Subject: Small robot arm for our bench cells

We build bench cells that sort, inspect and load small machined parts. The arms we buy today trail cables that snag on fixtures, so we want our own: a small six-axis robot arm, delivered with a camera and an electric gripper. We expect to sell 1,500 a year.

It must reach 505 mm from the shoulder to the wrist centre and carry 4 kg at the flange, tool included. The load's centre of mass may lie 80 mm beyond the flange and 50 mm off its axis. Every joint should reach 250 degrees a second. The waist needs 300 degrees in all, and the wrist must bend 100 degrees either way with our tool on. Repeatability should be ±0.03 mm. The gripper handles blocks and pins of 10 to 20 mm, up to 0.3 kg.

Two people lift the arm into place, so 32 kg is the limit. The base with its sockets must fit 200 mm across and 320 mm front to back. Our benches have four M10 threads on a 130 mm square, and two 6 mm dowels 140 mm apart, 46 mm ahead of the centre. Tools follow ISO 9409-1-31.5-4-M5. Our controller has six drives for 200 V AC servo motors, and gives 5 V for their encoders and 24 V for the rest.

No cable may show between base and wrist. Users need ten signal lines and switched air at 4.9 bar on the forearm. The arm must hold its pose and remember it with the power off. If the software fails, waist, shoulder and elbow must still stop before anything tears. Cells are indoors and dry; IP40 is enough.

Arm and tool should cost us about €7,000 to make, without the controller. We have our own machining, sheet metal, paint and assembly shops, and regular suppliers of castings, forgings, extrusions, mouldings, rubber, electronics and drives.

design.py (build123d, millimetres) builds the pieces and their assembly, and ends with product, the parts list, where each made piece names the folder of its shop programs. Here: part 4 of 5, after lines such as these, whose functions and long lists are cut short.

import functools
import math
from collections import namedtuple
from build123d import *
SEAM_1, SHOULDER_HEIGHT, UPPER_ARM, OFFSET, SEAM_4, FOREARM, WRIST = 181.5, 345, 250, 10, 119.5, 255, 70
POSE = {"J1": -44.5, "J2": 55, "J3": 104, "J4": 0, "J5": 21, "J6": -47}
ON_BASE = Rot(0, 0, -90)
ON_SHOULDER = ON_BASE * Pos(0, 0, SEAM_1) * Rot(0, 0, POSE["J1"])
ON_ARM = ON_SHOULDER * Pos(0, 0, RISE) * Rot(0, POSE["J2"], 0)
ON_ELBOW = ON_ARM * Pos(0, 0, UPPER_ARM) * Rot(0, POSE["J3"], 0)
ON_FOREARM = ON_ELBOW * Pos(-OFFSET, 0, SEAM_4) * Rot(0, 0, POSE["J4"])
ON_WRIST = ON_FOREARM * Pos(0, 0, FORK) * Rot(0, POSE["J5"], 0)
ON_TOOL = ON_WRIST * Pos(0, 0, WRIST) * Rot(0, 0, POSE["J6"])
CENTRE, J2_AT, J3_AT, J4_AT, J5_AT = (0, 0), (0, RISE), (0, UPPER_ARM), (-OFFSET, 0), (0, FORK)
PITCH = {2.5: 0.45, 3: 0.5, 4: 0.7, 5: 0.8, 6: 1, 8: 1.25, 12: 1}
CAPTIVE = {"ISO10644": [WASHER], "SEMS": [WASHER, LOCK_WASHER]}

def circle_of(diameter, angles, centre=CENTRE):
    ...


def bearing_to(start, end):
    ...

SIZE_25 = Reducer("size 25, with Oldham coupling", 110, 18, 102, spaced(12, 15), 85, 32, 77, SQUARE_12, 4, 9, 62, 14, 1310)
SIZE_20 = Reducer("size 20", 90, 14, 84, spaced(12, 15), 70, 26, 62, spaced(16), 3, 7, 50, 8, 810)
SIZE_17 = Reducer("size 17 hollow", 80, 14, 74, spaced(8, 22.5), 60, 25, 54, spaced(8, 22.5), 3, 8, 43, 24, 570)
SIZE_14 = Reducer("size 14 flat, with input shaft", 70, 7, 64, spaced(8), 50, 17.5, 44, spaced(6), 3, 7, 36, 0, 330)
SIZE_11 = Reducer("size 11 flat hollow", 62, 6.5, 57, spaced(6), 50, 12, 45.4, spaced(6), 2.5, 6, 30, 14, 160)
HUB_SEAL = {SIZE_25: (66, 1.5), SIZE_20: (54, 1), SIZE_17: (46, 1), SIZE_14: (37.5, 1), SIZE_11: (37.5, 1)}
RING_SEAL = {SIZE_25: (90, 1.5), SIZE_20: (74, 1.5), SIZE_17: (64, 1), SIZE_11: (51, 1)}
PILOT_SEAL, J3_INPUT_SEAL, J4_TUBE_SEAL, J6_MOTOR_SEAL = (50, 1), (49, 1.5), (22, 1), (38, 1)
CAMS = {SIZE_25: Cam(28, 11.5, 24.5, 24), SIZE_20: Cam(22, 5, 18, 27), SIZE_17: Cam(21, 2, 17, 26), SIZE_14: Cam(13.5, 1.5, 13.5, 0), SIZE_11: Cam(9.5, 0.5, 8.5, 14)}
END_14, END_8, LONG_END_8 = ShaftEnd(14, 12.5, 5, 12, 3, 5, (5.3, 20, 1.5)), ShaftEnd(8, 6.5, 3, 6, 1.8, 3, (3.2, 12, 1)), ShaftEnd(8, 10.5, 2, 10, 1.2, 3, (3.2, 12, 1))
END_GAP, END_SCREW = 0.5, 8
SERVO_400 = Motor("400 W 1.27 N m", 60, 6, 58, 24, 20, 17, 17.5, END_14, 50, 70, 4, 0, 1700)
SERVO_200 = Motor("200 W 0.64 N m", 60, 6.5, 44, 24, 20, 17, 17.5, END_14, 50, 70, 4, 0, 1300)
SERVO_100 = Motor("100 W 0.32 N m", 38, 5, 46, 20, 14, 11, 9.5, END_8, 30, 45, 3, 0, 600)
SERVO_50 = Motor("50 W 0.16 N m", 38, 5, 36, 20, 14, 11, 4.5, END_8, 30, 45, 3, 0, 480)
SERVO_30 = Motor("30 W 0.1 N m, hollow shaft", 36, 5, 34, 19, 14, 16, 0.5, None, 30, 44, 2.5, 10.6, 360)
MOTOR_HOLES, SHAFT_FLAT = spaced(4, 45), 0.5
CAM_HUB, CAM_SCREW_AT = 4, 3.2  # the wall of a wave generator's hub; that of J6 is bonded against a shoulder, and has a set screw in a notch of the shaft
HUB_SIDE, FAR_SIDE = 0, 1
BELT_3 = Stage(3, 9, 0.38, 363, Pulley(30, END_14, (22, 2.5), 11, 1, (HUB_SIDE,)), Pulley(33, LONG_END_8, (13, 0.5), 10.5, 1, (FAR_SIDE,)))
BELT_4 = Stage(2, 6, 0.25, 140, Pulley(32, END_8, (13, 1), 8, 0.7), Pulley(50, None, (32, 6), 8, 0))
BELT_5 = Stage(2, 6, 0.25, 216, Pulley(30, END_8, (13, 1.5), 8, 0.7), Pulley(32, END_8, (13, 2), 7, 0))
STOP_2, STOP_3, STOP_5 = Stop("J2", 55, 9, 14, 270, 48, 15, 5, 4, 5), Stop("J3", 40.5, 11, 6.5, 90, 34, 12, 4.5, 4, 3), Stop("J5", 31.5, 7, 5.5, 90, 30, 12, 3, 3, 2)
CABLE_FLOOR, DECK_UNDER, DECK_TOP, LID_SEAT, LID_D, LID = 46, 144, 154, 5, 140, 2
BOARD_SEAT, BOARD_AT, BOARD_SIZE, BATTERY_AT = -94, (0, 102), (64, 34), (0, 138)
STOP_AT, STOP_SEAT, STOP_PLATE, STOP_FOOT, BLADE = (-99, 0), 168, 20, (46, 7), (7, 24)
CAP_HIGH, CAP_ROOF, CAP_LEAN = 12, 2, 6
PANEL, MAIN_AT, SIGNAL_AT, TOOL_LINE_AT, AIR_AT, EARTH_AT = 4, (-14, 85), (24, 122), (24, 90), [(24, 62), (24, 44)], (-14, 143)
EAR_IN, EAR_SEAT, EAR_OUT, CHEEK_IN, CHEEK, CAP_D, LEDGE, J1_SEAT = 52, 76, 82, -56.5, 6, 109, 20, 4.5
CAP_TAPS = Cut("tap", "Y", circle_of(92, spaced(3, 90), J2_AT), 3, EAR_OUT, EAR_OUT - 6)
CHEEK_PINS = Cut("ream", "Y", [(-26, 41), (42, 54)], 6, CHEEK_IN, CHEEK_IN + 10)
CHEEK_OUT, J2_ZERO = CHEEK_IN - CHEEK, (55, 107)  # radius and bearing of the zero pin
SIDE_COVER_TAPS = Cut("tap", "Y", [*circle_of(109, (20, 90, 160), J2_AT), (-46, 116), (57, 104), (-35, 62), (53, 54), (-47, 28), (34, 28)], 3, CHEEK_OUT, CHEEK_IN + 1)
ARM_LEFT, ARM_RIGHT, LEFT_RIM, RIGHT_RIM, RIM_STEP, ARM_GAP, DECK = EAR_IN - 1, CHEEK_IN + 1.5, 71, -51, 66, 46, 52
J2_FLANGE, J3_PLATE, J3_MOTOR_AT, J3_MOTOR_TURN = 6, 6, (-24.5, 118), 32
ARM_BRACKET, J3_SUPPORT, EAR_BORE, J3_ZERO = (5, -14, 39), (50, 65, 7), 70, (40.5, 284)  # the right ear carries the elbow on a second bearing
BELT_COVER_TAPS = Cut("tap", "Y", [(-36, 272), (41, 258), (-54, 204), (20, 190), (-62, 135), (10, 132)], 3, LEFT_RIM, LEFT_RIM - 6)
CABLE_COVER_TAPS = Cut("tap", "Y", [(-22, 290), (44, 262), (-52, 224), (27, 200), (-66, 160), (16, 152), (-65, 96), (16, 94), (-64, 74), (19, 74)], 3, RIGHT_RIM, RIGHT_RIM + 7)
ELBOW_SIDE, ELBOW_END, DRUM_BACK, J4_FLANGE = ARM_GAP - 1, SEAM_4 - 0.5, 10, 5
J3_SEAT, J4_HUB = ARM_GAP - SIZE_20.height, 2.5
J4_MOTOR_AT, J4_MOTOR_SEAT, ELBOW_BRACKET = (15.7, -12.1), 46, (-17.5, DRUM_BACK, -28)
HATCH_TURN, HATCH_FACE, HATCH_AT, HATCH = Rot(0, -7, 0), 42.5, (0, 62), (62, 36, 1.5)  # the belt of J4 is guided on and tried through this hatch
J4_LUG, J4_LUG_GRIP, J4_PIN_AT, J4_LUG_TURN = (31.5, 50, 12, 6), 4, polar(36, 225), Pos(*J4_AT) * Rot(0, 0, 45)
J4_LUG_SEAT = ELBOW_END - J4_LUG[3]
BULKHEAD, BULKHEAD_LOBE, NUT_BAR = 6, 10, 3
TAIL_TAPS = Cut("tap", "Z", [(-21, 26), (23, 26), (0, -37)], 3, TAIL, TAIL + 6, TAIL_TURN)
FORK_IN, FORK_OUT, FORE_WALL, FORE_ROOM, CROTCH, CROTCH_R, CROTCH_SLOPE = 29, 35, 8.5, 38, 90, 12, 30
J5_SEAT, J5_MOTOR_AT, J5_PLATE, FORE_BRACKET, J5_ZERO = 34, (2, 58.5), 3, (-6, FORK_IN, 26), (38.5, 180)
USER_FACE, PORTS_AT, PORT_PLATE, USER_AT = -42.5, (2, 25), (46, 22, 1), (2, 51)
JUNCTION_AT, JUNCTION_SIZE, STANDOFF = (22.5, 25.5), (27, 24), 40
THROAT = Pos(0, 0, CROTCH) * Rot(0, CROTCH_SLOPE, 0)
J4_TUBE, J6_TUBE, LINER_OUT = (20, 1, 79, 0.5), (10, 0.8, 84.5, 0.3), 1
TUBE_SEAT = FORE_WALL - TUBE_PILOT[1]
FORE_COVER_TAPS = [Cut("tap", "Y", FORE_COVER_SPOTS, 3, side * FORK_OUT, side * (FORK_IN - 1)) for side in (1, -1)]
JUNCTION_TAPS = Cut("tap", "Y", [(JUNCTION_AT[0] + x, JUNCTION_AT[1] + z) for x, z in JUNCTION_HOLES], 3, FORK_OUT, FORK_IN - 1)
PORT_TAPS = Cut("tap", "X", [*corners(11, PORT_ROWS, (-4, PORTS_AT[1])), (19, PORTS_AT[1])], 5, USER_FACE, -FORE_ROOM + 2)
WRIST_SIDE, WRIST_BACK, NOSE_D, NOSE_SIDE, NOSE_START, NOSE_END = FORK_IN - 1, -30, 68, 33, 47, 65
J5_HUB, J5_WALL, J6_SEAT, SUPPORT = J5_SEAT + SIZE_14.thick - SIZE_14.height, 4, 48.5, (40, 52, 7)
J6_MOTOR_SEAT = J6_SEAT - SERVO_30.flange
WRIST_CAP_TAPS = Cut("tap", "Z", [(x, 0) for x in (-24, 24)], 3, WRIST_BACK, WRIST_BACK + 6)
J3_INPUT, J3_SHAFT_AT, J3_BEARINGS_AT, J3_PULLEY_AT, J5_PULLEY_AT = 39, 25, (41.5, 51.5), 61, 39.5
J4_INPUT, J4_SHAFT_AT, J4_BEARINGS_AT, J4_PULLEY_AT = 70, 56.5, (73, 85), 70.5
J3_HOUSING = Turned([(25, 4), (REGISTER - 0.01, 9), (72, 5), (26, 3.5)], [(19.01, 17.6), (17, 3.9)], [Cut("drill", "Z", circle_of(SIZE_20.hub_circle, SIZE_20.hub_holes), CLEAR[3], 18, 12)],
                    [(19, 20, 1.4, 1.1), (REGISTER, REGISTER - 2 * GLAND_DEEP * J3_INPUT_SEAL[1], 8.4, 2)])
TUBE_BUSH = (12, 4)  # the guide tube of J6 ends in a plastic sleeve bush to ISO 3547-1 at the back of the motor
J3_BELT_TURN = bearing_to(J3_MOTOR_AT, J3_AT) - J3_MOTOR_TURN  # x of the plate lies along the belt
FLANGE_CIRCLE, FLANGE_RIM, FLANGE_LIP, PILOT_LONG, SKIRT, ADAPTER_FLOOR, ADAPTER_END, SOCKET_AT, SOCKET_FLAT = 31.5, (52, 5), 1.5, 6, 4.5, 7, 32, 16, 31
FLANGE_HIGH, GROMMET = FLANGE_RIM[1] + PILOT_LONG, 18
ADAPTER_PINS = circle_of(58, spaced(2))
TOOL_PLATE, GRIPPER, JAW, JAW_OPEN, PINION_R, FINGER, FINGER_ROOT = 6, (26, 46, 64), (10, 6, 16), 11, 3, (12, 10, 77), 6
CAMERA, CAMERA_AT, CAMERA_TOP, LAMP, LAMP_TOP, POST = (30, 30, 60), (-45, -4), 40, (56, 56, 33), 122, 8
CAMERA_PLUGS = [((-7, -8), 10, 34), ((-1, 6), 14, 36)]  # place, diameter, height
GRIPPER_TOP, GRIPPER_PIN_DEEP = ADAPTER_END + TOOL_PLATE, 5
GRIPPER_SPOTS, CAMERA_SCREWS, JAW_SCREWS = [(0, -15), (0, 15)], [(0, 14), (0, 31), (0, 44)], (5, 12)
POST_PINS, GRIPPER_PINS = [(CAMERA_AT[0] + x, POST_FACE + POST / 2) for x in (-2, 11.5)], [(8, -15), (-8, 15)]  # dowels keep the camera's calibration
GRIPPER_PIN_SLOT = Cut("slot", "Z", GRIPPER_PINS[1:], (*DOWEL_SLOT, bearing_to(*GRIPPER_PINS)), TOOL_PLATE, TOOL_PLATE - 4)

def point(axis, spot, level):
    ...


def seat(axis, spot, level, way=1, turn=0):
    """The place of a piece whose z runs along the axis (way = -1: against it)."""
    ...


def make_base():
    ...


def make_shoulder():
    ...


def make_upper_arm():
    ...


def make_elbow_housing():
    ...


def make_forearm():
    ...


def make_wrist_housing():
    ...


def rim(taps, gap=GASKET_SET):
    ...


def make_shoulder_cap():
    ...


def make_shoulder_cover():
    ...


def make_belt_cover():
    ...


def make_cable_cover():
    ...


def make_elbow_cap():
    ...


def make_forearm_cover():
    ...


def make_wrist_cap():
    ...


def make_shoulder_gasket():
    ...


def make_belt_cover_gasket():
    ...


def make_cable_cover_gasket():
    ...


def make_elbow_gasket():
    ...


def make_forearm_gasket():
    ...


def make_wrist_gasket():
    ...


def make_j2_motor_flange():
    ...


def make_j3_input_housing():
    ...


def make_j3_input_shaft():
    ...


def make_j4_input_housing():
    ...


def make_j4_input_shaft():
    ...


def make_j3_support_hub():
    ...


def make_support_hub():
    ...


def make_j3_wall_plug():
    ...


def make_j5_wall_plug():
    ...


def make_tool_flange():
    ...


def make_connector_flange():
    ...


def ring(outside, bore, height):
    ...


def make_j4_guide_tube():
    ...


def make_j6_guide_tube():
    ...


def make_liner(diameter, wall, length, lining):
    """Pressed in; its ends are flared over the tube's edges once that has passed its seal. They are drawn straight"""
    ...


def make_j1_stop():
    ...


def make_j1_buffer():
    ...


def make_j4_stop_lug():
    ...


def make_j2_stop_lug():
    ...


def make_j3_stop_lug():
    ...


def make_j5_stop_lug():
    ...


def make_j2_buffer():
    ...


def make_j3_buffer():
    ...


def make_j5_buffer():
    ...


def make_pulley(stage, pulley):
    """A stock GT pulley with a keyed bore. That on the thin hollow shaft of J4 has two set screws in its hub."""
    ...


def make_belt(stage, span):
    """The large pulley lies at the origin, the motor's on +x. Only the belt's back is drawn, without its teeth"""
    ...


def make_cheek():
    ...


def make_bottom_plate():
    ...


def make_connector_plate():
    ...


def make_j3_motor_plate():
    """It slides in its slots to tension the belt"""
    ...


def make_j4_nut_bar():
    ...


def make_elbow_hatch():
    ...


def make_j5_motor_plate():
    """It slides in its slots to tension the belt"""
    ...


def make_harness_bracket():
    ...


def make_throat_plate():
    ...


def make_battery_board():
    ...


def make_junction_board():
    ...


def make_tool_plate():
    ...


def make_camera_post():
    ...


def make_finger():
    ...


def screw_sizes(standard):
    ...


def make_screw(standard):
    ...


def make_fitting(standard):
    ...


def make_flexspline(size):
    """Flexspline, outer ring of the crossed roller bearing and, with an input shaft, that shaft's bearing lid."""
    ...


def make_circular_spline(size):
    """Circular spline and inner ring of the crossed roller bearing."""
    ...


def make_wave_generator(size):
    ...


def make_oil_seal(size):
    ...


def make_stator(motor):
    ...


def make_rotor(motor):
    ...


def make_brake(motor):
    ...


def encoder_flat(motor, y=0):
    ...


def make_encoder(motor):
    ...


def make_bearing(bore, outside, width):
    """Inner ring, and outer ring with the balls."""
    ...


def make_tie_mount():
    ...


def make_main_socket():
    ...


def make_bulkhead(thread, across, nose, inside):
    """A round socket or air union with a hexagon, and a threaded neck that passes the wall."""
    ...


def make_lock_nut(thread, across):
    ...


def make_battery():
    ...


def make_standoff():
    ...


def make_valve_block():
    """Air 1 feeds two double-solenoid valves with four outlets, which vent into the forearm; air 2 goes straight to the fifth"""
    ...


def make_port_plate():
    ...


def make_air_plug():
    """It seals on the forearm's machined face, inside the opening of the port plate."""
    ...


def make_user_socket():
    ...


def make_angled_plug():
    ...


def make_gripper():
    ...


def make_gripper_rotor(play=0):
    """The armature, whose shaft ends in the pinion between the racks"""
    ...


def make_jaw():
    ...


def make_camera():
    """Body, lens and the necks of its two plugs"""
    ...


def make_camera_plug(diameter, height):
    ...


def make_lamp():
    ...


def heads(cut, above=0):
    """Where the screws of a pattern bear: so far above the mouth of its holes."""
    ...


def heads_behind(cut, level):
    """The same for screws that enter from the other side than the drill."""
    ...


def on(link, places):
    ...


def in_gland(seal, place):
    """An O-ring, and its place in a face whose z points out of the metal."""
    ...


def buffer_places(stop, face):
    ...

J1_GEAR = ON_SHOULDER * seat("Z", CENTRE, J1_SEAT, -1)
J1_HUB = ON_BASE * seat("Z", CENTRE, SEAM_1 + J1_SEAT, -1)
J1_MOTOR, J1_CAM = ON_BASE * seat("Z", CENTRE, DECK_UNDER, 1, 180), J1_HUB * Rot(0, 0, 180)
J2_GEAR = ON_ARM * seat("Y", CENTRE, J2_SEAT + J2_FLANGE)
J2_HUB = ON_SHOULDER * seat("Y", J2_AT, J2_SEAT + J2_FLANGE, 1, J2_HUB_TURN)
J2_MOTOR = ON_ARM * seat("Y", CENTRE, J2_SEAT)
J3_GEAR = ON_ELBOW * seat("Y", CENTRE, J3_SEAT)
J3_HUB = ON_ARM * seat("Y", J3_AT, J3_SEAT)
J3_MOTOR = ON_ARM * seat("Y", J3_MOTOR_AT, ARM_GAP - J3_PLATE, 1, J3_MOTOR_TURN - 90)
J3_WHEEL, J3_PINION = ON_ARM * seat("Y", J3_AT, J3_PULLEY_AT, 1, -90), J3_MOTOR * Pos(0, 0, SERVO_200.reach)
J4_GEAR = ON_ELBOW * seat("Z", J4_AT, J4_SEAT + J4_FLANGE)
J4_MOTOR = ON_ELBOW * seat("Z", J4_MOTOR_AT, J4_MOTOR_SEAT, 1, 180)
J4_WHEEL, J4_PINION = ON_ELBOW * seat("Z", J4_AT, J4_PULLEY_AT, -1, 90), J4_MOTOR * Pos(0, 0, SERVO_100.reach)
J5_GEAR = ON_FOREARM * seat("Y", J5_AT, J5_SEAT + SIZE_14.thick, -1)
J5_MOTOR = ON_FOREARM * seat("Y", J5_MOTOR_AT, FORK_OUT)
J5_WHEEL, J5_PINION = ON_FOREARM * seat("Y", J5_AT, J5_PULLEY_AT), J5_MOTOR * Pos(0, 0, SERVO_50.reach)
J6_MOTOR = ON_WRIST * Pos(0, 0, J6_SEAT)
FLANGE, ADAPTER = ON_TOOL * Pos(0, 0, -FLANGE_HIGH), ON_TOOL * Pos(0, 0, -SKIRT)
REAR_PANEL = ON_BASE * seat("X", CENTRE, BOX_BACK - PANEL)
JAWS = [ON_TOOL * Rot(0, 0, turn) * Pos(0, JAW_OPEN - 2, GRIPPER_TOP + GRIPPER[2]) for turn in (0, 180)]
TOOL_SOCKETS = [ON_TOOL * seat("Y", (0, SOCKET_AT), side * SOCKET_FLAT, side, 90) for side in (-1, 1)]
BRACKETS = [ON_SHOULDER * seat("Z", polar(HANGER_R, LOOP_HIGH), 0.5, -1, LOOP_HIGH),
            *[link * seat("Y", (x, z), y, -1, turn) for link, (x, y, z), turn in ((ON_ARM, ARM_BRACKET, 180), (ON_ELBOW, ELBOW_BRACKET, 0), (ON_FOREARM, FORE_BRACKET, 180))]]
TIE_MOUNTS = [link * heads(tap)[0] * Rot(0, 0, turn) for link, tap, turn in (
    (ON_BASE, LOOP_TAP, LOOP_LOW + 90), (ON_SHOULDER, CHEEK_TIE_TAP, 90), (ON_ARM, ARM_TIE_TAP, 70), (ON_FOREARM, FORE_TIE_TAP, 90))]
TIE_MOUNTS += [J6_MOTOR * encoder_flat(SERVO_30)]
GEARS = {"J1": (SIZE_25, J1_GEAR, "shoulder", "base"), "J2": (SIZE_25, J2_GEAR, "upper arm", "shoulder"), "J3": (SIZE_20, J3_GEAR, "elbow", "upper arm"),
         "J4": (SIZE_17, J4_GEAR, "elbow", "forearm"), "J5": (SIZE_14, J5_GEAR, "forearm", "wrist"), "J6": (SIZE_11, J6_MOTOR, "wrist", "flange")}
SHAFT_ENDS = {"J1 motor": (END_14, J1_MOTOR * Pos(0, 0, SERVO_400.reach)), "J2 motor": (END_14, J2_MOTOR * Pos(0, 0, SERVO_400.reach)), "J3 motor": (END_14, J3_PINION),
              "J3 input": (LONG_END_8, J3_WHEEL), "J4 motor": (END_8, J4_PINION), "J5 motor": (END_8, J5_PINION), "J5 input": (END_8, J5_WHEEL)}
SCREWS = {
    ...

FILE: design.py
    "Left finger screw": ("ISO4762 M3x12", "left jaw", [JAWS[0] * seat("Y", (0, z), JAW[1] + FINGER_ROOT) for z in JAW_SCREWS]),
    "Right finger screw": ("ISO4762 M3x12", "right jaw", [JAWS[1] * seat("Y", (0, z), JAW[1] + FINGER_ROOT) for z in JAW_SCREWS]),
    "J6 cam set screw": ("ISO4026 M3x4", "J6 motor", [J6_MOTOR * seat("X", (0, CAM_SCREW_AT), SIZE_11.bore / 2 - SHAFT_FLAT + 4)]),
    "J4 pulley set screw": ("ISO4026 M3x4", "J4 input", [J4_WHEEL * seat(axis, (0, BELT_4.large.hub[1] / 2), SIZE_17.bore / 2 - SHAFT_FLAT + 4) for axis in "XY"]),
    **{f"{body} end screw": (f"ISO7380 M{end.screw}x{END_SCREW}", body, [place * Pos(0, 0, end.length + END_GAP + end.washer[2])]) for body, (end, place) in SHAFT_ENDS.items()},
}
# Name: body, standard, places.
FITTINGS = {
    **{f"{body} key": (body, f"parallel key DIN 6885 {end.key}x{end.key}x{end.key_length}", [place * seat("X", (0, end.length - end.key_length / 2), end.d / 2 - end.sunk, 1, 90)])
       for body, (end, place) in SHAFT_ENDS.items()},
    **{f"{body} washer": (body, "wide washer {}x{}x{}".format(*end.washer), [place * Pos(0, 0, end.length + END_GAP)]) for body, (end, place) in SHAFT_ENDS.items()},
    **{f"{joint} hub O-ring": (link, *in_gland(HUB_SEAL[size], place * Pos(0, 0, size.height))) for joint, (size, place, _, link) in GEARS.items()},
    **{f"{joint} back O-ring": (link, *in_gland(RING_SEAL[size], place * Rot(180, 0, 0))) for joint, (size, place, link, _) in GEARS.items() if size in RING_SEAL},
    "J1 motor O-ring": ("base", *in_gland(PILOT_SEAL, J1_MOTOR * Rot(180, 0, 0))),
    "J2 motor O-ring": ("upper arm", *in_gland(PILOT_SEAL, J2_MOTOR * Rot(180, 0, 0))),
    "J3 input O-ring": ("upper arm", "ORING {}x{}".format(*J3_INPUT_SEAL), [ON_ARM * seat("Y", J3_AT, J3_INPUT + J3_HOUSING.grooves[1][2] + J3_HOUSING.grooves[1][3] / 2)]),
    "J4 tube O-ring": ("forearm", *in_gland(J4_TUBE_SEAL, ON_FOREARM * seat("Z", CENTRE, TUBE_SEAT, -1))),
    "J6 motor O-ring": ("wrist", *in_gland(J6_MOTOR_SEAL, ON_WRIST * seat("Z", CENTRE, J6_MOTOR_SEAT, -1))),
    "J3 shaft seal": ("upper arm", "NBR rotary shaft seal 10x17x3", [ON_ARM * seat("Y", J3_AT, J3_PULLEY_AT - 3.5)]),
    "J4 shaft seal": ("elbow", "NBR rotary shaft seal 25x32x4", [J4_GEAR * Rot(180, 0, 0)]),
    "J4 tube seal": ("J4 input", "NBR rotary shaft seal 20x26x4", [J4_GEAR * seat("Z", CENTRE, CAMS[SIZE_17].end + 4, -1)]),
    "J6 tube seal": ("J6 motor", "NBR rotary shaft seal 10x14x3", [J6_MOTOR * seat("Z", CENTRE, CAMS[SIZE_11].end + 3, -1)]),
    "Flange seal": ("wrist", "NBR rotary shaft seal 52x62x5", [ON_WRIST * Pos(0, 0, NOSE_END - 6.5)]),
    "J3 circlip": ("upper arm", "circlip DIN 472 19x1", [ON_ARM * seat("Y", J3_AT, J3_BEARINGS_AT[0], -1)]),
    "J4 circlip": ("elbow", "circlip DIN 472 37x1.5", [ON_ELBOW * seat("Z", J4_AT, J4_BEARINGS_AT[0], -1)]),
    "Cheek pin": ("shoulder", "ISO2338 6x16", on(ON_SHOULDER, heads_behind(CHEEK_PINS, CHEEK_OUT))),
    "J4 stop pin": ("forearm", "ISO2338 6x14", [ON_FOREARM * seat("Z", J4_PIN_AT, FORE_WALL + 1 - 14)]),
    "Flange pin": ("flange", "ISO2338 5x10", [ON_TOOL * Pos(FLANGE_CIRCLE / 2, 0, -6)]),
    "Tool pin": ("flange", "ISO2338 3x10", [ON_TOOL * seat("Z", s, GRIPPER_TOP, -1) for s in ADAPTER_PINS] + [ON_TOOL * seat("Z", s, ADAPTER_END) for s in GRIPPER_PINS[:1] + POST_PINS]),
    "Gripper pin": ("flange", "ISO2338 3x8", [ON_TOOL * seat("Z", s, GRIPPER_TOP + GRIPPER_PIN_DEEP, -1) for s in GRIPPER_PIN_SLOT.spots]),
}


def screws(name):
    standard, _, places = SCREWS[name]
    screw = make_screw(standard)
    return [place * screw for place in places]


def fittings(name):
    _, standard, places = FITTINGS[name]
    fitting = make_fitting(standard)
    return [place * fitting for place in places]


if __name__ == "__main__":
    bracket, tie_mount, standoff, jaw, finger = make_harness_bracket(), make_tie_mount(), make_standoff(), make_jaw(), make_finger()
    forearm_cover, forearm_gasket, j2_buffer, j3_buffer, j5_buffer = make_forearm_cover(), make_forearm_gasket(), make_j2_buffer(), make_j3_buffer(), make_j5_buffer()
    bearing_6800, bearing_6805, bearing_6808, bearing_6810 = make_bearing(10, 19, 5), make_bearing(25, 37, 7), make_bearing(*SUPPORT), make_bearing(*J3_SUPPORT)
    assembly = Compound(children=[
        ON_BASE * make_base(),  # Base-1
        ON_BASE * Pos(0, 0, LID_SEAT - LID) * make_bottom_plate(),  # Bottom plate-1
        REAR_PANEL * make_connector_plate(),  # Connector plate-1
        REAR_PANEL * seat("Z", MAIN_AT, 0, -1) * make_main_socket(),  # Main socket-1
        REAR_PANEL * seat("Z", SIGNAL_AT, 0, -1) * make_bulkhead(20, 24, 18, 12),  # Signal socket-1
        REAR_PANEL * seat("Z", TOOL_LINE_AT, 0, -1) * make_bulkhead(20, 24, 18, 12),  # Tool line socket-1
        *[REAR_PANEL * seat("Z", s, PANEL) * make_lock_nut(20, 24) for s in (SIGNAL_AT, TOOL_LINE_AT)],  # Socket nut
        *[REAR_PANEL * seat("Z", s, 0, -1) * make_bulkhead(12, 14, 12, 14) for s in AIR_AT],  # Air union
        *[REAR_PANEL * seat("Z", s, PANEL) * make_lock_nut(12, 14) for s in AIR_AT],  # Union nut
        ON_BASE * seat("X", BOARD_AT, BOARD_SEAT, -1) * make_battery_board(),  # Battery board-1
        ON_BASE * seat("X", BATTERY_AT, BOARD_SEAT, -1) * make_battery(),  # Battery-1
        ON_BASE * seat("X", (0, STOP_SEAT), STOP_AT[0] - STOP_PLATE / 2) * make_j1_stop(),  # J1 stop-1
        ON_BASE * seat("Z", STOP_AT, STOP_SEAT + BLADE[1] + CAP_ROOF - CAP_HIGH) * make_j1_buffer(),  # J1 buffer-1
        J1_MOTOR * make_stator(SERVO_400),  # J1 stator-1
        J1_MOTOR * make_rotor(SERVO_400),  # J1 rotor-1
        J1_MOTOR * make_brake(SERVO_400),  # J1 brake-1
        J1_MOTOR * make_encoder(SERVO_400),  # J1 encoder-1
        J1_GEAR * make_flexspline(SIZE_25),  # J1 flexspline-1
        J1_GEAR * Pos(0, 0, SIZE_25.thick - 1.5) * make_oil_seal(SIZE_25),  # J1 oil seal-1
        J1_HUB * make_circular_spline(SIZE_25),  # J1 circular spline-1
        J1_CAM * make_wave_generator(SIZE_25),  # J1 wave generator-1
        ON_SHOULDER * make_shoulder(),  # Shoulder-1
        ON_SHOULDER * rim(SIDE_COVER_TAPS, 0) * make_cheek(),  # Cheek-1
        ON_SHOULDER * seat("Y", J2_AT, CHEEK_IN, 1, STOP_2.bearing) * make_j2_stop_lug(),  # J2 stop lug-1
        ON_SHOULDER * rim(SIDE_COVER_TAPS, 0) * make_shoulder_cover(),  # Shoulder cover-1
        ON_SHOULDER * rim(CAP_TAPS) * make_shoulder_cap(),  # Shoulder cap-1
        ON_SHOULDER * rim(CAP_TAPS, 0) * make_shoulder_gasket(),  # Shoulder gasket-1
        J2_MOTOR * make_stator(SERVO_400),  # J2 stator-1
        J2_MOTOR * make_rotor(SERVO_400),  # J2 rotor-1
        J2_MOTOR * make_brake(SERVO_400),  # J2 brake-1
        J2_MOTOR * make_encoder(SERVO_400),  # J2 encoder-1
        J2_GEAR * make_flexspline(SIZE_25),  # J2 flexspline-1
        J2_GEAR * Pos(0, 0, SIZE_25.thick - 1.5) * make_oil_seal(SIZE_25),  # J2 oil seal-1
        J2_HUB * make_circular_spline(SIZE_25),  # J2 circular spline-1
        J2_GEAR * make_wave_generator(SIZE_25),  # J2 wave generator-1
        J2_MOTOR * make_j2_motor_flange(),  # J2 motor flange-1
        ON_ARM * make_upper_arm(),  # Upper arm-1
        *[ON_ARM * place * j2_buffer for place in buffer_places(STOP_2, ARM_RIGHT)],  # J2 buffer
        ON_ARM * seat("Y", J3_AT, J3_SUPPORT[2] - ELBOW_SIDE, -1) * make_j3_support_hub(),  # J3 support hub-1
        ON_ARM * seat("Y", J3_AT, -ELBOW_SIDE) * bearing_6810[0],  # Elbow bearing inner ring-1
        ON_ELBOW * seat("Y", CENTRE, -ELBOW_SIDE) * bearing_6810[1],  # Elbow bearing outer ring-1
        ON_ARM * seat("Y", J3_AT, RIGHT_RIM, 1, STOP_3.bearing) * make_j3_stop_lug(),  # J3 stop lug-1
        ON_ARM * rim(BELT_COVER_TAPS) * make_belt_cover(),  # Belt cover-1
        ON_ARM * rim(BELT_COVER_TAPS, 0) * make_belt_cover_gasket(),  # Belt cover gasket-1
        ON_ARM * rim(CABLE_COVER_TAPS) * make_cable_cover(),  # Cable cover-1
        ON_ARM * rim(CABLE_COVER_TAPS, 0) * make_cable_cover_gasket(),  # Cable cover gasket-1
        J3_MOTOR * make_stator(SERVO_200),  # J3 stator-1
        J3_MOTOR * make_rotor(SERVO_200),  # J3 rotor-1
        J3_MOTOR * make_brake(SERVO_200),  # J3 brake-1
        J3_MOTOR * make_encoder(SERVO_200),  # J3 encoder-1
        J3_GEAR * make_flexspline(SIZE_20),  # J3 flexspline-1
        J3_GEAR * Pos(0, 0, SIZE_20.thick - 1.5) * make_oil_seal(SIZE_20),  # J3 oil seal-1
        J3_HUB * make_circular_spline(SIZE_20),  # J3 circular spline-1
        ON_ARM * seat("Y", J3_AT, J3_SEAT, 1, -90) * make_wave_generator(SIZE_20),  # J3 wave generator-1
        ON_ARM * seat("Y", J3_MOTOR_AT, ARM_GAP - J3_PLATE, 1, J3_MOTOR_TURN + J3_BELT_TURN) * make_j3_motor_plate(),  # J3 motor plate-1
        ON_ARM * seat("Y", J3_AT, J3_INPUT) * make_j3_input_housing(),  # J3 input housing-1
        ON_ARM * seat("Y", J3_AT, J3_SHAFT_AT, 1, -90) * make_j3_input_shaft(),  # J3 input shaft-1
        *[ON_ARM * seat("Y", J3_AT, y) * bearing_6800[0] for y in J3_BEARINGS_AT],  # J3 bearing inner ring
        *[ON_ARM * seat("Y", J3_AT, y) * bearing_6800[1] for y in J3_BEARINGS_AT],  # J3 bearing outer ring
        J3_WHEEL * make_pulley(BELT_3, BELT_3.large),  # J3 pulley-1
        J3_PINION * make_pulley(BELT_3, BELT_3.small),  # J3 motor pulley-1
        ON_ARM * seat("Y", J3_AT, J3_PULLEY_AT + 5.2, 1, bearing_to(J3_AT, J3_MOTOR_AT)) * make_belt(BELT_3, math.dist(J3_AT, J3_MOTOR_AT)),  # J3 belt-1
        ON_ELBOW * make_elbow_housing(),  # Elbow housing-1
        ON_ELBOW * seat("Y", CENTRE, DRUM_BACK) * make_j3_wall_plug(),  # J3 wall plug-1
        *[ON_ELBOW * place * j3_buffer for place in buffer_places(STOP_3, -ELBOW_SIDE)],  # J3 buffer
        ON_ELBOW * HATCH_TURN * seat("X", CENTRE, HATCH_FACE) * make_elbow_hatch(),  # Elbow hatch-1
        ON_ELBOW * seat("Z", J4_MOTOR_AT, J4_MOTOR_SEAT + BULKHEAD, 1, MOTOR_HOLES[0]) * make_j4_nut_bar(),  # J4 nut bar-1
        ON_ELBOW * J4_LUG_TURN * Pos(0, 0, J4_LUG_SEAT) * make_j4_stop_lug(),  # J4 stop lug-1
        ON_ELBOW * rim(TAIL_TAPS) * make_elbow_cap(),  # Elbow cap-1
        ON_ELBOW * rim(TAIL_TAPS, 0) * make_elbow_gasket(),  # Elbow gasket-1
        J4_MOTOR * make_stator(SERVO_100),  # J4 stator-1
        J4_MOTOR * make_rotor(SERVO_100),  # J4 rotor-1
        J4_MOTOR * make_brake(SERVO_100),  # J4 brake-1
        J4_MOTOR * make_encoder(SERVO_100),  # J4 encoder-1
        J4_GEAR * make_flexspline(SIZE_17),  # J4 flexspline-1
        J4_GEAR * Pos(0, 0, SIZE_17.thick - 1.5) * make_oil_seal(SIZE_17),  # J4 oil seal-1
        ON_FOREARM * Pos(0, 0, J4_HUB - SIZE_17.height) * make_circular_spline(SIZE_17),  # J4 circular spline-1
        J4_GEAR * make_wave_generator(SIZE_17),  # J4 wave generator-1
        ON_ELBOW * seat("Z", J4_AT, J4_INPUT) * make_j4_input_housing(),  # J4 input housing-1
        ON_ELBOW * seat("Z", J4_AT, J4_SHAFT_AT) * make_j4_input_shaft(),  # J4 input shaft-1
        *[ON_ELBOW * seat("Z", J4_AT, z) * bearing_6805[0] for z in J4_BEARINGS_AT],  # J4 bearing inner ring
        *[ON_ELBOW * seat("Z", J4_AT, z) * bearing_6805[1] for z in J4_BEARINGS_AT],  # J4 bearing outer ring
        J4_WHEEL * make_pulley(BELT_4, BELT_4.large),  # J4 pulley-1
        J4_PINION * make_pulley(BELT_4, BELT_4.small),  # J4 motor pulley-1
        ON_ELBOW * seat("Z", J4_AT, J4_PULLEY_AT - 10, 1, bearing_to(J4_AT, J4_MOTOR_AT)) * make_belt(BELT_4, math.dist(J4_AT, J4_MOTOR_AT)),  # J4 belt-1
        ON_FOREARM * make_forearm(),  # Forearm-1
        ON_FOREARM * seat("Z", CENTRE, FORE_WALL, -1) * make_j4_guide_tube(),  # J4 guide tube-1
        ON_FOREARM * seat("Z", CENTRE, FORE_WALL + LINER_OUT, -1) * make_liner(*J4_TUBE),  # J4 liner-1
        *[ON_FOREARM * Rot(0, 0, turn) * rim(FORE_COVER_TAPS[0]) * forearm_cover for turn in (0, 180)],  # Forearm cover
        *[ON_FOREARM * Rot(0, 0, turn) * rim(FORE_COVER_TAPS[0], 0) * forearm_gasket for turn in (0, 180)],  # Forearm gasket
        ON_FOREARM * THROAT * make_throat_plate(),  # Throat plate-1
        ON_FOREARM * seat("X", CENTRE, USER_FACE - PORT_PLATE[2]) * make_port_plate(),  # Port plate-1
        ON_FOREARM * seat("X", CENTRE, -FORE_ROOM) * make_valve_block(),  # Valve block-1
        *[ON_FOREARM * place * make_air_plug() for place in heads(PORT_TAPS)],  # Air plug
        ON_FOREARM * seat("X", USER_AT, USER_FACE, -1) * make_user_socket(),  # User socket-1
        *[ON_FOREARM * place * standoff for place in heads_behind(JUNCTION_TAPS, FORK_IN)],  # Standoff
        ON_FOREARM * seat("Y", JUNCTION_AT, FORK_IN - STANDOFF, -1) * make_junction_board(),  # Junction board-1
        J5_MOTOR * make_stator(SERVO_50),  # J5 stator-1
        J5_MOTOR * make_rotor(SERVO_50),  # J5 rotor-1
        J5_MOTOR * make_brake(SERVO_50),  # J5 brake-1
        J5_MOTOR * make_encoder(SERVO_50),  # J5 encoder-1
        J5_GEAR * make_flexspline(SIZE_14),  # J5 flexspline-1
        J5_GEAR * Pos(0, 0, SIZE_14.thick - 1.5) * make_oil_seal(SIZE_14),  # J5 oil seal-1
        ON_WRIST * seat("Y", CENTRE, J5_SEAT + SIZE_14.thick, -1) * make_circular_spline(SIZE_14),  # J5 circular spline-1
        J5_GEAR * make_wave_generator(SIZE_14),  # J5 wave generator-1
        J5_MOTOR * make_j5_motor_plate(),  # J5 motor plate-1
        J5_WHEEL * make_pulley(BELT_5, BELT_5.large),  # J5 pulley-1
        J5_PINION * make_pulley(BELT_5, BELT_5.small),  # J5 motor pulley-1
        ON_FOREARM * seat("Y", J5_AT, J5_PULLEY_AT + 5.5, 1, bearing_to(J5_AT, J5_MOTOR_AT)) * make_belt(BELT_5, math.dist(J5_AT, J5_MOTOR_AT)),  # J5 belt-1
        ON_FOREARM * seat("Y", J5_AT, SUPPORT[2] - WRIST_SIDE, -1) * make_support_hub(),  # Support hub-1
        ON_FOREARM * seat("Y", J5_AT, -FORK_OUT, 1, STOP_5.bearing) * make_j5_stop_lug(),  # J5 stop lug-1
        ON_FOREARM * seat("Y", J5_AT, -WRIST_SIDE) * bearing_6808[0],  # J5 bearing inner ring-1
        ON_WRIST * seat("Y", CENTRE, -WRIST_SIDE) * bearing_6808[1],  # J5 bearing outer ring-1
        ON_WRIST * make_wrist_housing(),  # Wrist housing-1
        ON_WRIST * seat("Y", CENTRE, J5_HUB, -1) * make_j5_wall_plug(),  # J5 wall plug-1
        *[ON_WRIST * place * j5_buffer for place in buffer_places(STOP_5, -WRIST_SIDE)],  # J5 buffer
        ON_WRIST * rim(WRIST_CAP_TAPS) * make_wrist_cap(),  # Wrist cap-1
        ON_WRIST * rim(WRIST_CAP_TAPS, 0) * make_wrist_gasket(),  # Wrist gasket-1
        J6_MOTOR * make_stator(SERVO_30),  # J6 stator-1
        J6_MOTOR * make_rotor(SERVO_30),  # J6 rotor-1
        J6_MOTOR * make_brake(SERVO_30),  # J6 brake-1
        J6_MOTOR * make_encoder(SERVO_30),  # J6 encoder-1
        J6_MOTOR * make_flexspline(SIZE_11),  # J6 flexspline-1
        J6_MOTOR * Pos(0, 0, SIZE_11.thick - 1.5) * make_oil_seal(SIZE_11),  # J6 oil seal-1
        ON_TOOL * Pos(0, 0, J6_SEAT - WRIST) * make_circular_spline(SIZE_11),  # J6 circular spline-1
        J6_MOTOR * make_wave_generator(SIZE_11),  # J6 wave generator-1
        J6_MOTOR * Pos(0, 0, -SERVO_30.stator - SERVO_30.brake - SERVO_30.encoder) * ring(TUBE_BUSH[0] + 0.06, J6_TUBE[0] + 0.1, TUBE_BUSH[1]),  # J6 tube bush-1
        FLANGE * make_tool_flange(),  # Tool flange-1
        ON_TOOL * seat("Z", CENTRE, -PILOT_LONG, -1) * make_j6_guide_tube(),  # J6 guide tube-1
        ON_TOOL * seat("Z", CENTRE, LINER_OUT - PILOT_LONG, -1) * make_liner(*J6_TUBE),  # J6 liner-1
        ON_TOOL * ring(GROMMET + 0.2, 3.6, ADAPTER_FLOOR),  # Flange grommet-1
        ADAPTER * make_connector_flange(),  # Connector flange-1
        TOOL_SOCKETS[0] * make_bulkhead(12, 14, 12, 8),  # Tool socket-1
        TOOL_SOCKETS[1] * make_bulkhead(12, 14, 12, 8),  # Hybrid socket-1
        TOOL_SOCKETS[0] * Pos(0, 0, 3) * make_angled_plug(),  # Angled plug-1
        TOOL_SOCKETS[1] * Pos(0, 0, 3) * make_angled_plug(),  # Hybrid plug-1
        ON_TOOL * Pos(0, 0, ADAPTER_END) * make_tool_plate(),  # Tool plate-1
        ON_TOOL * Pos(0, 0, GRIPPER_TOP) * make_gripper(),  # Gripper-1
        ON_TOOL * Pos(0, 0, GRIPPER_TOP) * make_gripper_rotor(),  # Gripper rotor-1
        *[place * jaw for place in JAWS],  # Jaw
        *[place * Pos(0, JAW[1] + FINGER_ROOT, 1) * finger for place in JAWS],  # Finger
        ON_TOOL * make_camera_post(),  # Camera post-1
        ON_TOOL * seat("Z", CAMERA_AT, CAMERA_TOP) * make_camera(),  # Camera-1
        ON_TOOL * Pos(*CAMERA_AT) * seat("Z", CAMERA_PLUGS[0][0], CAMERA_TOP, -1) * make_camera_plug(*CAMERA_PLUGS[0][1:]),  # Trigger plug-1
        ON_TOOL * Pos(*CAMERA_AT) * seat("Z", CAMERA_PLUGS[1][0], CAMERA_TOP, -1) * make_camera_plug(*CAMERA_PLUGS[1][1:]),  # Network plug-1
        ON_TOOL * seat("Z", CAMERA_AT, LAMP_TOP) * make_lamp(),  # Lamp-1
        *[place * bracket for place in BRACKETS],  # Harness bracket
        *[place * tie_mount for place in TIE_MOUNTS],  # Tie mount
        *screws("Bottom plate screw"),  # Bottom plate screw
        *screws("Connector plate screw"),  # Connector plate screw
        *screws("Main socket screw"),  # Main socket screw
        *screws("Earth screw"),  # Earth screw
        *screws("Board screw"),  # Board screw
        *screws("Battery screw"),  # Battery screw
        *screws("Base earth screw"),  # Base earth screw
        *screws("J1 stop screw"),  # J1 stop screw
        *screws("J1 hub screw"),  # J1 hub screw
        *screws("J1 motor screw"),  # J1 motor screw
        *screws("Base tie screw"),  # Base tie screw
        *screws("J1 ring screw"),  # J1 ring screw
        *screws("Hanger screw"),  # Hanger screw
        *screws("J2 hub screw"),  # J2 hub screw
        *screws("Cheek screw"),  # Cheek screw
        *screws("J2 stop screw"),  # J2 stop screw
        *screws("Shoulder earth screw"),  # Shoulder earth screw
        *screws("Cheek tie screw"),  # Cheek tie screw
        *screws("Shoulder cap screw"),  # Shoulder cap screw

        *screws("Shoulder cover screw"),  # Shoulder cover screw
        *screws("J2 ring screw"),  # J2 ring screw
        *screws("J2 motor screw"),  # J2 motor screw
        *screws("J3 motor screw"),  # J3 motor screw
        *screws("J3 plate screw"),  # J3 plate screw
        *screws("J3 hub screw"),  # J3 hub screw
        *screws("J3 stop screw"),  # J3 stop screw
        *screws("J3 support screw"),  # J3 support screw
        *screws("Arm earth screw"),  # Arm earth screw
        *screws("Arm bracket screw"),  # Arm bracket screw
        *screws("Arm tie screw"),  # Arm tie screw
        *screws("Belt cover screw"),  # Belt cover screw
        *screws("Cable cover screw"),  # Cable cover screw
        *screws("J3 ring screw"),  # J3 ring screw
        *screws("J4 ring screw"),  # J4 ring screw
        *screws("J4 motor screw"),  # J4 motor screw
        *screws("J4 stop screw"),  # J4 stop screw
        *screws("Hatch screw"),  # Hatch screw
        *screws("Elbow earth screw"),  # Elbow earth screw
        *screws("Elbow bracket screw"),  # Elbow bracket screw
        *screws("Elbow cap screw"),  # Elbow cap screw
        *screws("Blanking screw"),  # Blanking screw
        *screws("J4 hub screw"),  # J4 hub screw
        *screws("J4 tube screw"),  # J4 tube screw
        *screws("J5 ring screw"),  # J5 ring screw
        *screws("J5 motor screw"),  # J5 motor screw
        *screws("J5 plate screw"),  # J5 plate screw
        *screws("J5 stop screw"),  # J5 stop screw
        *screws("Support hub screw"),  # Support hub screw
        *screws("Forearm earth screw"),  # Forearm earth screw
        *screws("Forearm bracket screw"),  # Forearm bracket screw
        *screws("Forearm tie screw"),  # Forearm tie screw
        *screws("Junction screw"),  # Junction screw
        *screws("Valve screw"),  # Valve screw
        *screws("User socket screw"),  # User socket screw
        *screws("Throat screw"),  # Throat screw
        *screws("Left cover screw"),  # Left cover screw
        *screws("Right cover screw"),  # Right cover screw
        *screws("J5 hub screw"),  # J5 hub screw
        *screws("J6 ring screw"),  # J6 ring screw
        *screws("J6 motor screw"),  # J6 motor screw
        *screws("Wrist tie screw"),  # Wrist tie screw
        *screws("Wrist earth screw"),  # Wrist earth screw
        *screws("Wrist cap screw"),  # Wrist cap screw
        *screws("J6 hub screw"),  # J6 hub screw
        *screws("Flange screw"),  # Flange screw
        *screws("Tool plate screw"),  # Tool plate screw
        *screws("Gripper screw"),  # Gripper screw
        *screws("Post screw"),  # Post screw
        *screws("Lamp screw"),  # Lamp screw
        *screws("Camera screw"),  # Camera screw
        *screws("Left finger screw"),  # Left finger screw
        *screws("Right finger screw"),  # Right finger screw
        *screws("J6 cam set screw"),  # J6 cam set screw
        *screws("J4 pulley set screw"),  # J4 pulley set screw
        *screws("J1 motor end screw"),  # J1 motor end screw
        *screws("J2 motor end screw"),  # J2 motor end screw
        *screws("J3 motor end screw"),  # J3 motor end screw
        *screws("J3 input end screw"),  # J3 input end screw
        *screws("J4 motor end screw"),  # J4 motor end screw
        *screws("J5 motor end screw"),  # J5 motor end screw
        *screws("J5 input end screw"),  # J5 input end screw
        *fittings("J1 motor key"),  # J1 motor key
        *fittings("J2 motor key"),  # J2 motor key
        *fittings("J3 motor key"),  # J3 motor key
        *fittings("J3 input key"),  # J3 input key
        *fittings("J4 motor key"),  # J4 motor key
        *fittings("J5 motor key"),  # J5 motor key
        *fittings("J5 input key"),  # J5 input key
        *fittings("J1 motor washer"),  # J1 motor washer
        *fittings("J2 motor washer"),  # J2 motor washer
        *fittings("J3 motor washer"),  # J3 motor washer
        *fittings("J3 input washer"),  # J3 input washer
        *fittings("J4 motor washer"),  # J4 motor washer
        *fittings("J5 motor washer"),  # J5 motor washer
        *fittings("J5 input washer"),  # J5 input washer
        *fittings("J1 hub O-ring"),  # J1 hub O-ring
        *fittings("J2 hub O-ring"),  # J2 hub O-ring
        *fittings("J3 hub O-ring"),  # J3 hub O-ring
        *fittings("J4 hub O-ring"),  # J4 hub O-ring
        *fittings("J5 hub O-ring"),  # J5 hub O-ring
        *fittings("J6 hub O-ring"),  # J6 hub O-ring
        *fittings("J1 back O-ring"),  # J1 back O-ring
        *fittings("J2 back O-ring"),  # J2 back O-ring
        *fittings("J3 back O-ring"),  # J3 back O-ring
        *fittings("J4 back O-ring"),  # J4 back O-ring
        *fittings("J6 back O-ring"),  # J6 back O-ring
        *fittings("J1 motor O-ring"),  # J1 motor O-ring
        *fittings("J2 motor O-ring"),  # J2 motor O-ring
        *fittings("J3 input O-ring"),  # J3 input O-ring
        *fittings("J4 tube O-ring"),  # J4 tube O-ring
        *fittings("J6 motor O-ring"),  # J6 motor O-ring
        *fittings("J3 shaft seal"),  # J3 shaft seal
        *fittings("J4 shaft seal"),  # J4 shaft seal
        *fittings("J4 tube seal"),  # J4 tube seal
        *fittings("J6 tube seal"),  # J6 tube seal
        *fittings("Flange seal"),  # Flange seal
        *fittings("J3 circlip"),  # J3 circlip
        *fittings("J4 circlip"),  # J4 circlip
        *fittings("Cheek pin"),  # Cheek pin
        *fittings("J4 stop pin"),  # J4 stop pin
        *fittings("Flange pin"),  # Flange pin
        *fittings("Tool pin"),  # Tool pin
        *fittings("Gripper pin"),  # Gripper pin
    ])

    LINKS = {"base": ON_BASE, "shoulder": ON_SHOULDER, "upper arm": ON_ARM, "elbow": ON_ELBOW, "forearm": ON_FOREARM, "wrist": ON_WRIST, "flange": ON_TOOL}
    # joint: motor, its place, the link that carries it, reducer, its ratio, turns of the wave generator a turn of the joint, rated and peak N m, degrees a second
    DRIVES = {"J1": (SERVO_400, J1_MOTOR, "base", SIZE_25, 80, -80, 71, 140, 425), "J2": (SERVO_400, J2_MOTOR, "upper arm", SIZE_25, 120, -121, 87, 200, 283),
              "J3": (SERVO_200, J3_MOTOR, "upper arm", SIZE_20, 100, -100, 49, 90, 309), "J4": (SERVO_100, J4_MOTOR, "elbow", SIZE_17, 50, 51, 17, 44, 425),
              "J5": (SERVO_50, J5_MOTOR, "forearm", SIZE_14, 100, 101, 7.7, 19, 327), "J6": (SERVO_30, J6_MOTOR, "wrist", SIZE_11, 50, 51, 3.5, 8.3, 680)}
    BELTED = {"J3": BELT_3, "J4": BELT_4, "J5": BELT_5}
    WHITE, BLACK = "#f1efe6 paint", "#161616 paint"
    COUNT = {name: len(places) for name, (_, _, places) in (SCREWS | FITTINGS).items()}

    def at(place, *xyz):
        return [round(v, 3) for v in (place * Pos(*xyz)).position]

    def way(place, *xyz):
        return [round(v, 6) for v in ((place * Pos(*xyz)).position - place.position).normalized()]

    def each(*names):
        return [f"{name}-{k + 1}" for name in names for k in range(COUNT.get(name, 1))]

    def both(*names):
        return [f"{name}-{k}" for name in names for k in (1, 2)]

    def of(joint, *parts):
        return each(*[f"{joint} {part}" for part in parts])

    def made(material, finish, *names):
        return {name: {"folder": name.lower().replace(" ", "_"), "material": material, "finish": finish} for name in names}

    def thread(d, start, end, male=False, pitch=None):
        return {"male": male, "d": d, "pitch": pitch or PITCH[d], "from": list(start), "to": list(end)}

    def unit(name, finish, grams, *threads, material="steel"):
        return {"bought": name, "finish": finish, "material": material, "grams": round(grams, 1), **({"threads": threads} if threads else {})}

    def screw_piece(standard):
        kind, d, length = screw_sizes(standard)
        if kind in CAPTIVE:
            washers, stack = "spring lock washer DIN 7980 and plain washer" if kind == "SEMS" else "washer", sum(sizes[d][1] for sizes in CAPTIVE[kind])
            return unit(f"cap screw M{d:g} x {length:g} with captive {washers}", "zinc steel", 0.00785 * make_screw(standard).volume, thread(d, (0, 0, 0), (0, 0, stack - length), True))
        return {"bought": standard, "finish": "zinc steel"}

    def fitting_piece(standard):
        rubber = "ORING" in standard or "NBR" in standard
        if standard.split()[0] in ("ORING", "ISO2338"):
            return {"bought": standard, **({"material": "rubber NBR", "finish": "black rubber"} if rubber else {})}
        volume = make_fitting(standard).volume
        if rubber:
            return unit(standard, "black rubber", 0.003 * volume, material="rubber NBR")
        return unit(standard, "blackened steel", 0.00785 * volume) | ({"flexible": True, "material": "spring steel"} if "circlip" in standard else {})

    def pulley_piece(stage, pulley):
        hub, length = pulley.hub
        taps = [thread(3, *[point(axis, (0, length / 2), d / 2) for d in (hub, SIZE_17.bore)]) for axis in "XY" if not pulley.end]
        bore = f"bore {pulley.end.d} H7 with keyway" if pulley.end else f"bore {SIZE_17.bore} H7"
        only = {(HUB_SIDE,): ", flange on the hub's side only", (FAR_SIDE,): ", flange opposite the hub only"}.get(pulley.sides, "")
        return unit(f"{'flanged ' * bool(pulley.flange)}timing pulley {stage.pitch}GT, {pulley.teeth} teeth, hard anodised, {bore}{only}", "aluminium",
                    0.0027 * make_pulley(stage, pulley).volume, *taps, material="aluminium")

    def drive_pieces(joint):
        motor, _, _, size, ratio, *_ = DRIVES[joint]
        servo = f"AC servo motor 200 V {motor.name}, with shaft seal, 24 V spring brake and 17 bit absolute encoder"
        gear = f"strain wave reducer {size.name}, ratio {ratio}, with crossed roller bearing"
        taps = [thread(size.screw, (*s, size.height), (*s, size.height - size.thread)) for s in circle_of(size.hub_circle, size.hub_holes)]
        tie_tap = [thread(3, *[at(encoder_flat(motor), 0, 0, z) for z in (0, -4)])] * bool(motor.bore)
        end_tap = [thread(tip.screw, *[(0, 0, motor.reach + tip.length - z) for z in (0, END_SCREW)]) for tip in [motor.end] if tip]
        cam_tap = {SIZE_11: [thread(3, *[(size.bore / 2 + r, 0, CAM_SCREW_AT) for r in (CAM_HUB, 0)])],
                   SIZE_14: [thread(END_8.screw, *[(0, 0, CAMS[size].start - END_8.length + z) for z in (0, END_SCREW)])]}.get(size, [])
        pieces = {"stator": unit(servo, "dark grey paint", 0.55 * motor.grams), "rotor": unit(servo, "steel", 0.2 * motor.grams, *end_tap),
                  "brake": unit(servo, "blackened steel", 0.21 * motor.grams), "encoder": unit(servo, "black plastic", 0.04 * motor.grams, *tie_tap),
                  "flexspline": unit(gear, "blackened steel", 0.4 * size.grams), "circular spline": unit(gear, "steel", 0.45 * size.grams, *taps),
                  "wave generator": unit(gear, "steel", 0.15 * size.grams, *cam_tap), "oil seal": unit(gear, "black rubber", 1, material="rubber NBR")}
        if stage := BELTED.get(joint):
            pieces["motor pulley"], pieces["pulley"] = pulley_piece(stage, stage.small), pulley_piece(stage, stage.large)
            pieces["belt"] = unit(f"timing belt {stage.length}-{stage.pitch}GT-{stage.width}, glass cord", "black rubber", stage.length * stage.width / 400, material="rubber CR")
        return {f"{joint} {name}": piece for name, piece in pieces.items()}

    def axis_of(joint):
        link = list(LINKS.values())[int(joint[1])]
        return {"at": at(link, 0, 0, 0), "axis": way(link, 0, 1, 0) if joint in ("J2", "J3", "J5") else way(link, 0, 0, 1)}

    def put(copies, place, direction, travel=60):
        return {"put": [copies] if isinstance(copies, str) else copies, "from": way(place, *direction), "travel": travel}

    def lead(copies, place, *moves):
        return {"put": copies, "path": [at(Location((0, 0, 0), place.orientation), *m) for m in moves]}

    def drive_in(*names):
        return [put(each(name), SCREWS[name][2][0], Z, 220) for name in names]

    def group(name, first, *steps):
        return {"group": name, "steps": [{"put": [first] if isinstance(first, str) else first}, *steps]}

    def shut(name, seal, screw, place, copy=1):
        return [put(f"{seal}-{copy}", place, Z), put(f"{name}-{copy}", place, Z), *drive_in(screw)]

    def rings(joint, copy):
        return [f"{joint} bearing {side} ring-{copy}" for side in ("inner", "outer")]

    def gear(joint, *more):
        size, place, *_ = GEARS[joint]
        back = [put(of(joint, "back O-ring"), place, NZ)] if size in RING_SEAL else []
        return group(f"{joint} gear", of(joint, *GEAR, *more), put(of(joint, "hub O-ring"), place, Z), *back)

    def key_in(shaft):
        return put(of(shaft, "key"), SHAFT_ENDS[shaft][1], X)

    def tighten(shaft):
        return [put(of(shaft, "washer"), SHAFT_ENDS[shaft][1], Z), *drive_in(f"{shaft} end screw")]

    def belted(joint, pulley="motor pulley"):
        """On the bench the slack belt is laid round the pulley with the outer flange; the two go in together."""
        return group(f"{joint} belt", of(joint, pulley), {"put": of(joint, "belt"), "in_place": "wound"})

    def move(seconds, **angles):
        return {"move": {j: a - POSE.get(j, 0) for j, a in angles.items()}, "seconds": seconds}

    X, Y, Z, NX, NY, NZ = (1, 0, 0), (0, 1, 0), (0, 0, 1), (-1, 0, 0), (0, -1, 0), (0, 0, -1)
    CASE, SERVO, GEAR = ("stator", "brake", "encoder"), ("stator", "rotor", "brake", "encoder"), ("flexspline", "oil seal", "circular spline")
    AIR_PLUGS = [f"Air plug-{k + 1}" for k in range(len(PORT_TAPS.spots))]

    bodies = {
        "base": [*each("Base", "Bottom plate", "Connector plate", "Main socket", "Signal socket", "Tool line socket", "Battery board", "Battery", "Tie mount"),
                 *both("Socket nut", "Air union", "Union nut"), *of("J1", *CASE, "circular spline", "stop", "buffer")],
        "shoulder": [*each("Shoulder", "Cheek", "Shoulder cover", "Shoulder cap", "Shoulder gasket", "Harness bracket"), "Tie mount-2", *of("J1", *GEAR[:2]), *of("J2", "circular spline", "stop lug")],
        "upper arm": [*each("Upper arm", "Belt cover", "Belt cover gasket", "Cable cover", "Cable cover gasket", "Elbow bearing inner ring"), "Harness bracket-2", "Tie mount-3",
                      *both("J3 bearing outer ring", "J2 buffer"), *of("J2", *CASE, *GEAR[:2], "motor flange"),
                      *of("J3", *CASE, "circular spline", "motor plate", "input housing", "belt", "support hub", "stop lug")],
        "elbow": [*each("Elbow housing", "Elbow cap", "Elbow gasket", "Elbow hatch", "Elbow bearing outer ring"), "Harness bracket-3", *both("J4 bearing outer ring", "J3 buffer"),
                  *of("J3", *GEAR[:2], "wall plug"), *of("J4", *CASE, *GEAR[:2], "input housing", "belt", "nut bar", "stop lug")],
        "forearm": [*each("Forearm", "Throat plate", "Port plate", "Valve block", "User socket", "Junction board", "Support hub"), "Harness bracket-4", "Tie mount-4", *AIR_PLUGS,
                    *both("Forearm cover", "Forearm gasket", "Standoff"), *of("J4", "circular spline", "guide tube", "liner"),
                    *of("J5", *CASE, *GEAR[:2], "motor plate", "belt", "bearing inner ring", "stop lug")],
        "wrist": [*each("Wrist housing", "Wrist cap", "Wrist gasket"), "Tie mount-5", *both("J5 buffer"), *of("J5", "circular spline", "bearing outer ring", "wall plug"), *of("J6", *CASE, *GEAR[:2], "tube bush")],
        "flange": [*each("Tool flange", "Connector flange", "Flange grommet", "Tool socket", "Hybrid socket", "Angled plug", "Hybrid plug", "Tool plate", "Gripper", "Camera post", "Camera",
                         "Trigger plug", "Network plug", "Lamp"), *of("J6", "circular spline", "guide tube", "liner")],
        "left jaw": ["Jaw-1", "Finger-1"], "right jaw": ["Jaw-2", "Finger-2"], "gripper motor": ["Gripper rotor-1"],
        **{f"{j} motor": of(j, "rotor", "motor pulley" if j in BELTED else "wave generator") for j in DRIVES},
        **{f"{j} input": of(j, "wave generator", "pulley", "input shaft") + both(f"{j} bearing inner ring") for j in ("J3", "J4")},
        "J5 input": of("J5", "wave generator", "pulley"),
    }
    for name, (_, body, _) in SCREWS.items():
        bodies[body] += each(name)
    for name, (body, _, _) in FITTINGS.items():
        bodies[body] += each(name)

    # The belts of J3 and J5 are changed under their covers. That of J4 lies round the cable way: the harness is unplugged in the forearm and drawn back first.
    # The wrist's cap is screwed on with J5 bent square
    THROUGH_NECK = ((0, 0, 10), (-8, 4, 0), (0, 0, 70))
    order = [
        {"put": ["Base-1"]}, put("Tie mount-1", ON_BASE, Z, 150), *drive_in("Base tie screw", "Base earth screw"),
        put("J1 stop-1", ON_BASE, Z), *drive_in("J1 stop screw"), put("J1 buffer-1", ON_BASE, Z),
        *[group(f"{j} motor", of(j, *SERVO), put(of(j, "motor O-ring"), DRIVES[j][1], Z), key_in(f"{j} motor")) for j in ("J1", "J2")],
        put("@J1 motor", ON_BASE, NZ, 200), *drive_in("J1 motor screw"), put("J1 wave generator-1", ON_BASE, Z), *tighten("J1 motor"),
        gear("J1"), group("shoulder", "Shoulder-1", put("@J1 gear", ON_BASE, NZ), *drive_in("J1 ring screw"), put("Harness bracket-1", ON_BASE, NZ), *drive_in("Hanger screw"),
                          put(each("Cheek pin"), ON_ARM, NY)),
        put("@shoulder", ON_BASE, Z), *drive_in("J1 hub screw"),
        gear("J2"), group("upper arm", "Upper arm-1", put("J2 motor flange-1", ON_ARM, Y), put("@J2 gear", ON_ARM, Y), *drive_in("J2 ring screw"),
                          put("@J2 motor", ON_ARM, NY, 140), *drive_in("J2 motor screw"), put("J2 wave generator-1", ON_ARM, Y), *tighten("J2 motor"),
                          put(["Harness bracket-2", "Tie mount-3", *both("J2 buffer")], ON_ARM, NY), *drive_in("Arm bracket screw", "Arm tie screw", "Arm earth screw")),
        put("@upper arm", ON_ARM, NY, 200), *drive_in("J2 hub screw"),
        group("cheek", "Cheek-1", put("J2 stop lug-1", ON_ARM, Y), *drive_in("J2 stop screw")),
        lead(["@cheek"], ON_SHOULDER, (0, -14, 0), (0, 0, 20), (0, -60, 0)),
        *drive_in("Cheek screw"), put("Tie mount-2", ON_ARM, NY), *drive_in("Cheek tie screw", "Shoulder earth screw"),
        group("J4 motor", of("J4", *SERVO), key_in("J4 motor")), belted("J4"),
        group("J4 shaft", "J4 input shaft-1", put(rings("J4", 1), ON_ELBOW, NZ), put(rings("J4", 2), ON_ELBOW, Z)),
        group("J4 input", "J4 input housing-1", put("@J4 shaft", ON_ELBOW, NZ), put("J4 circlip-1", ON_ELBOW, NZ), put("J4 shaft seal-1", ON_ELBOW, Z),
              put("J4 wave generator-1", ON_ELBOW, Z), put("J4 tube seal-1", ON_ELBOW, Z), put("J4 pulley-1", ON_ELBOW, NZ), *[put(f"J4 pulley set screw-{k}", J4_WHEEL, side) for k, side in ((1, X), (2, Y))]),
        gear("J3"), gear("J4"),
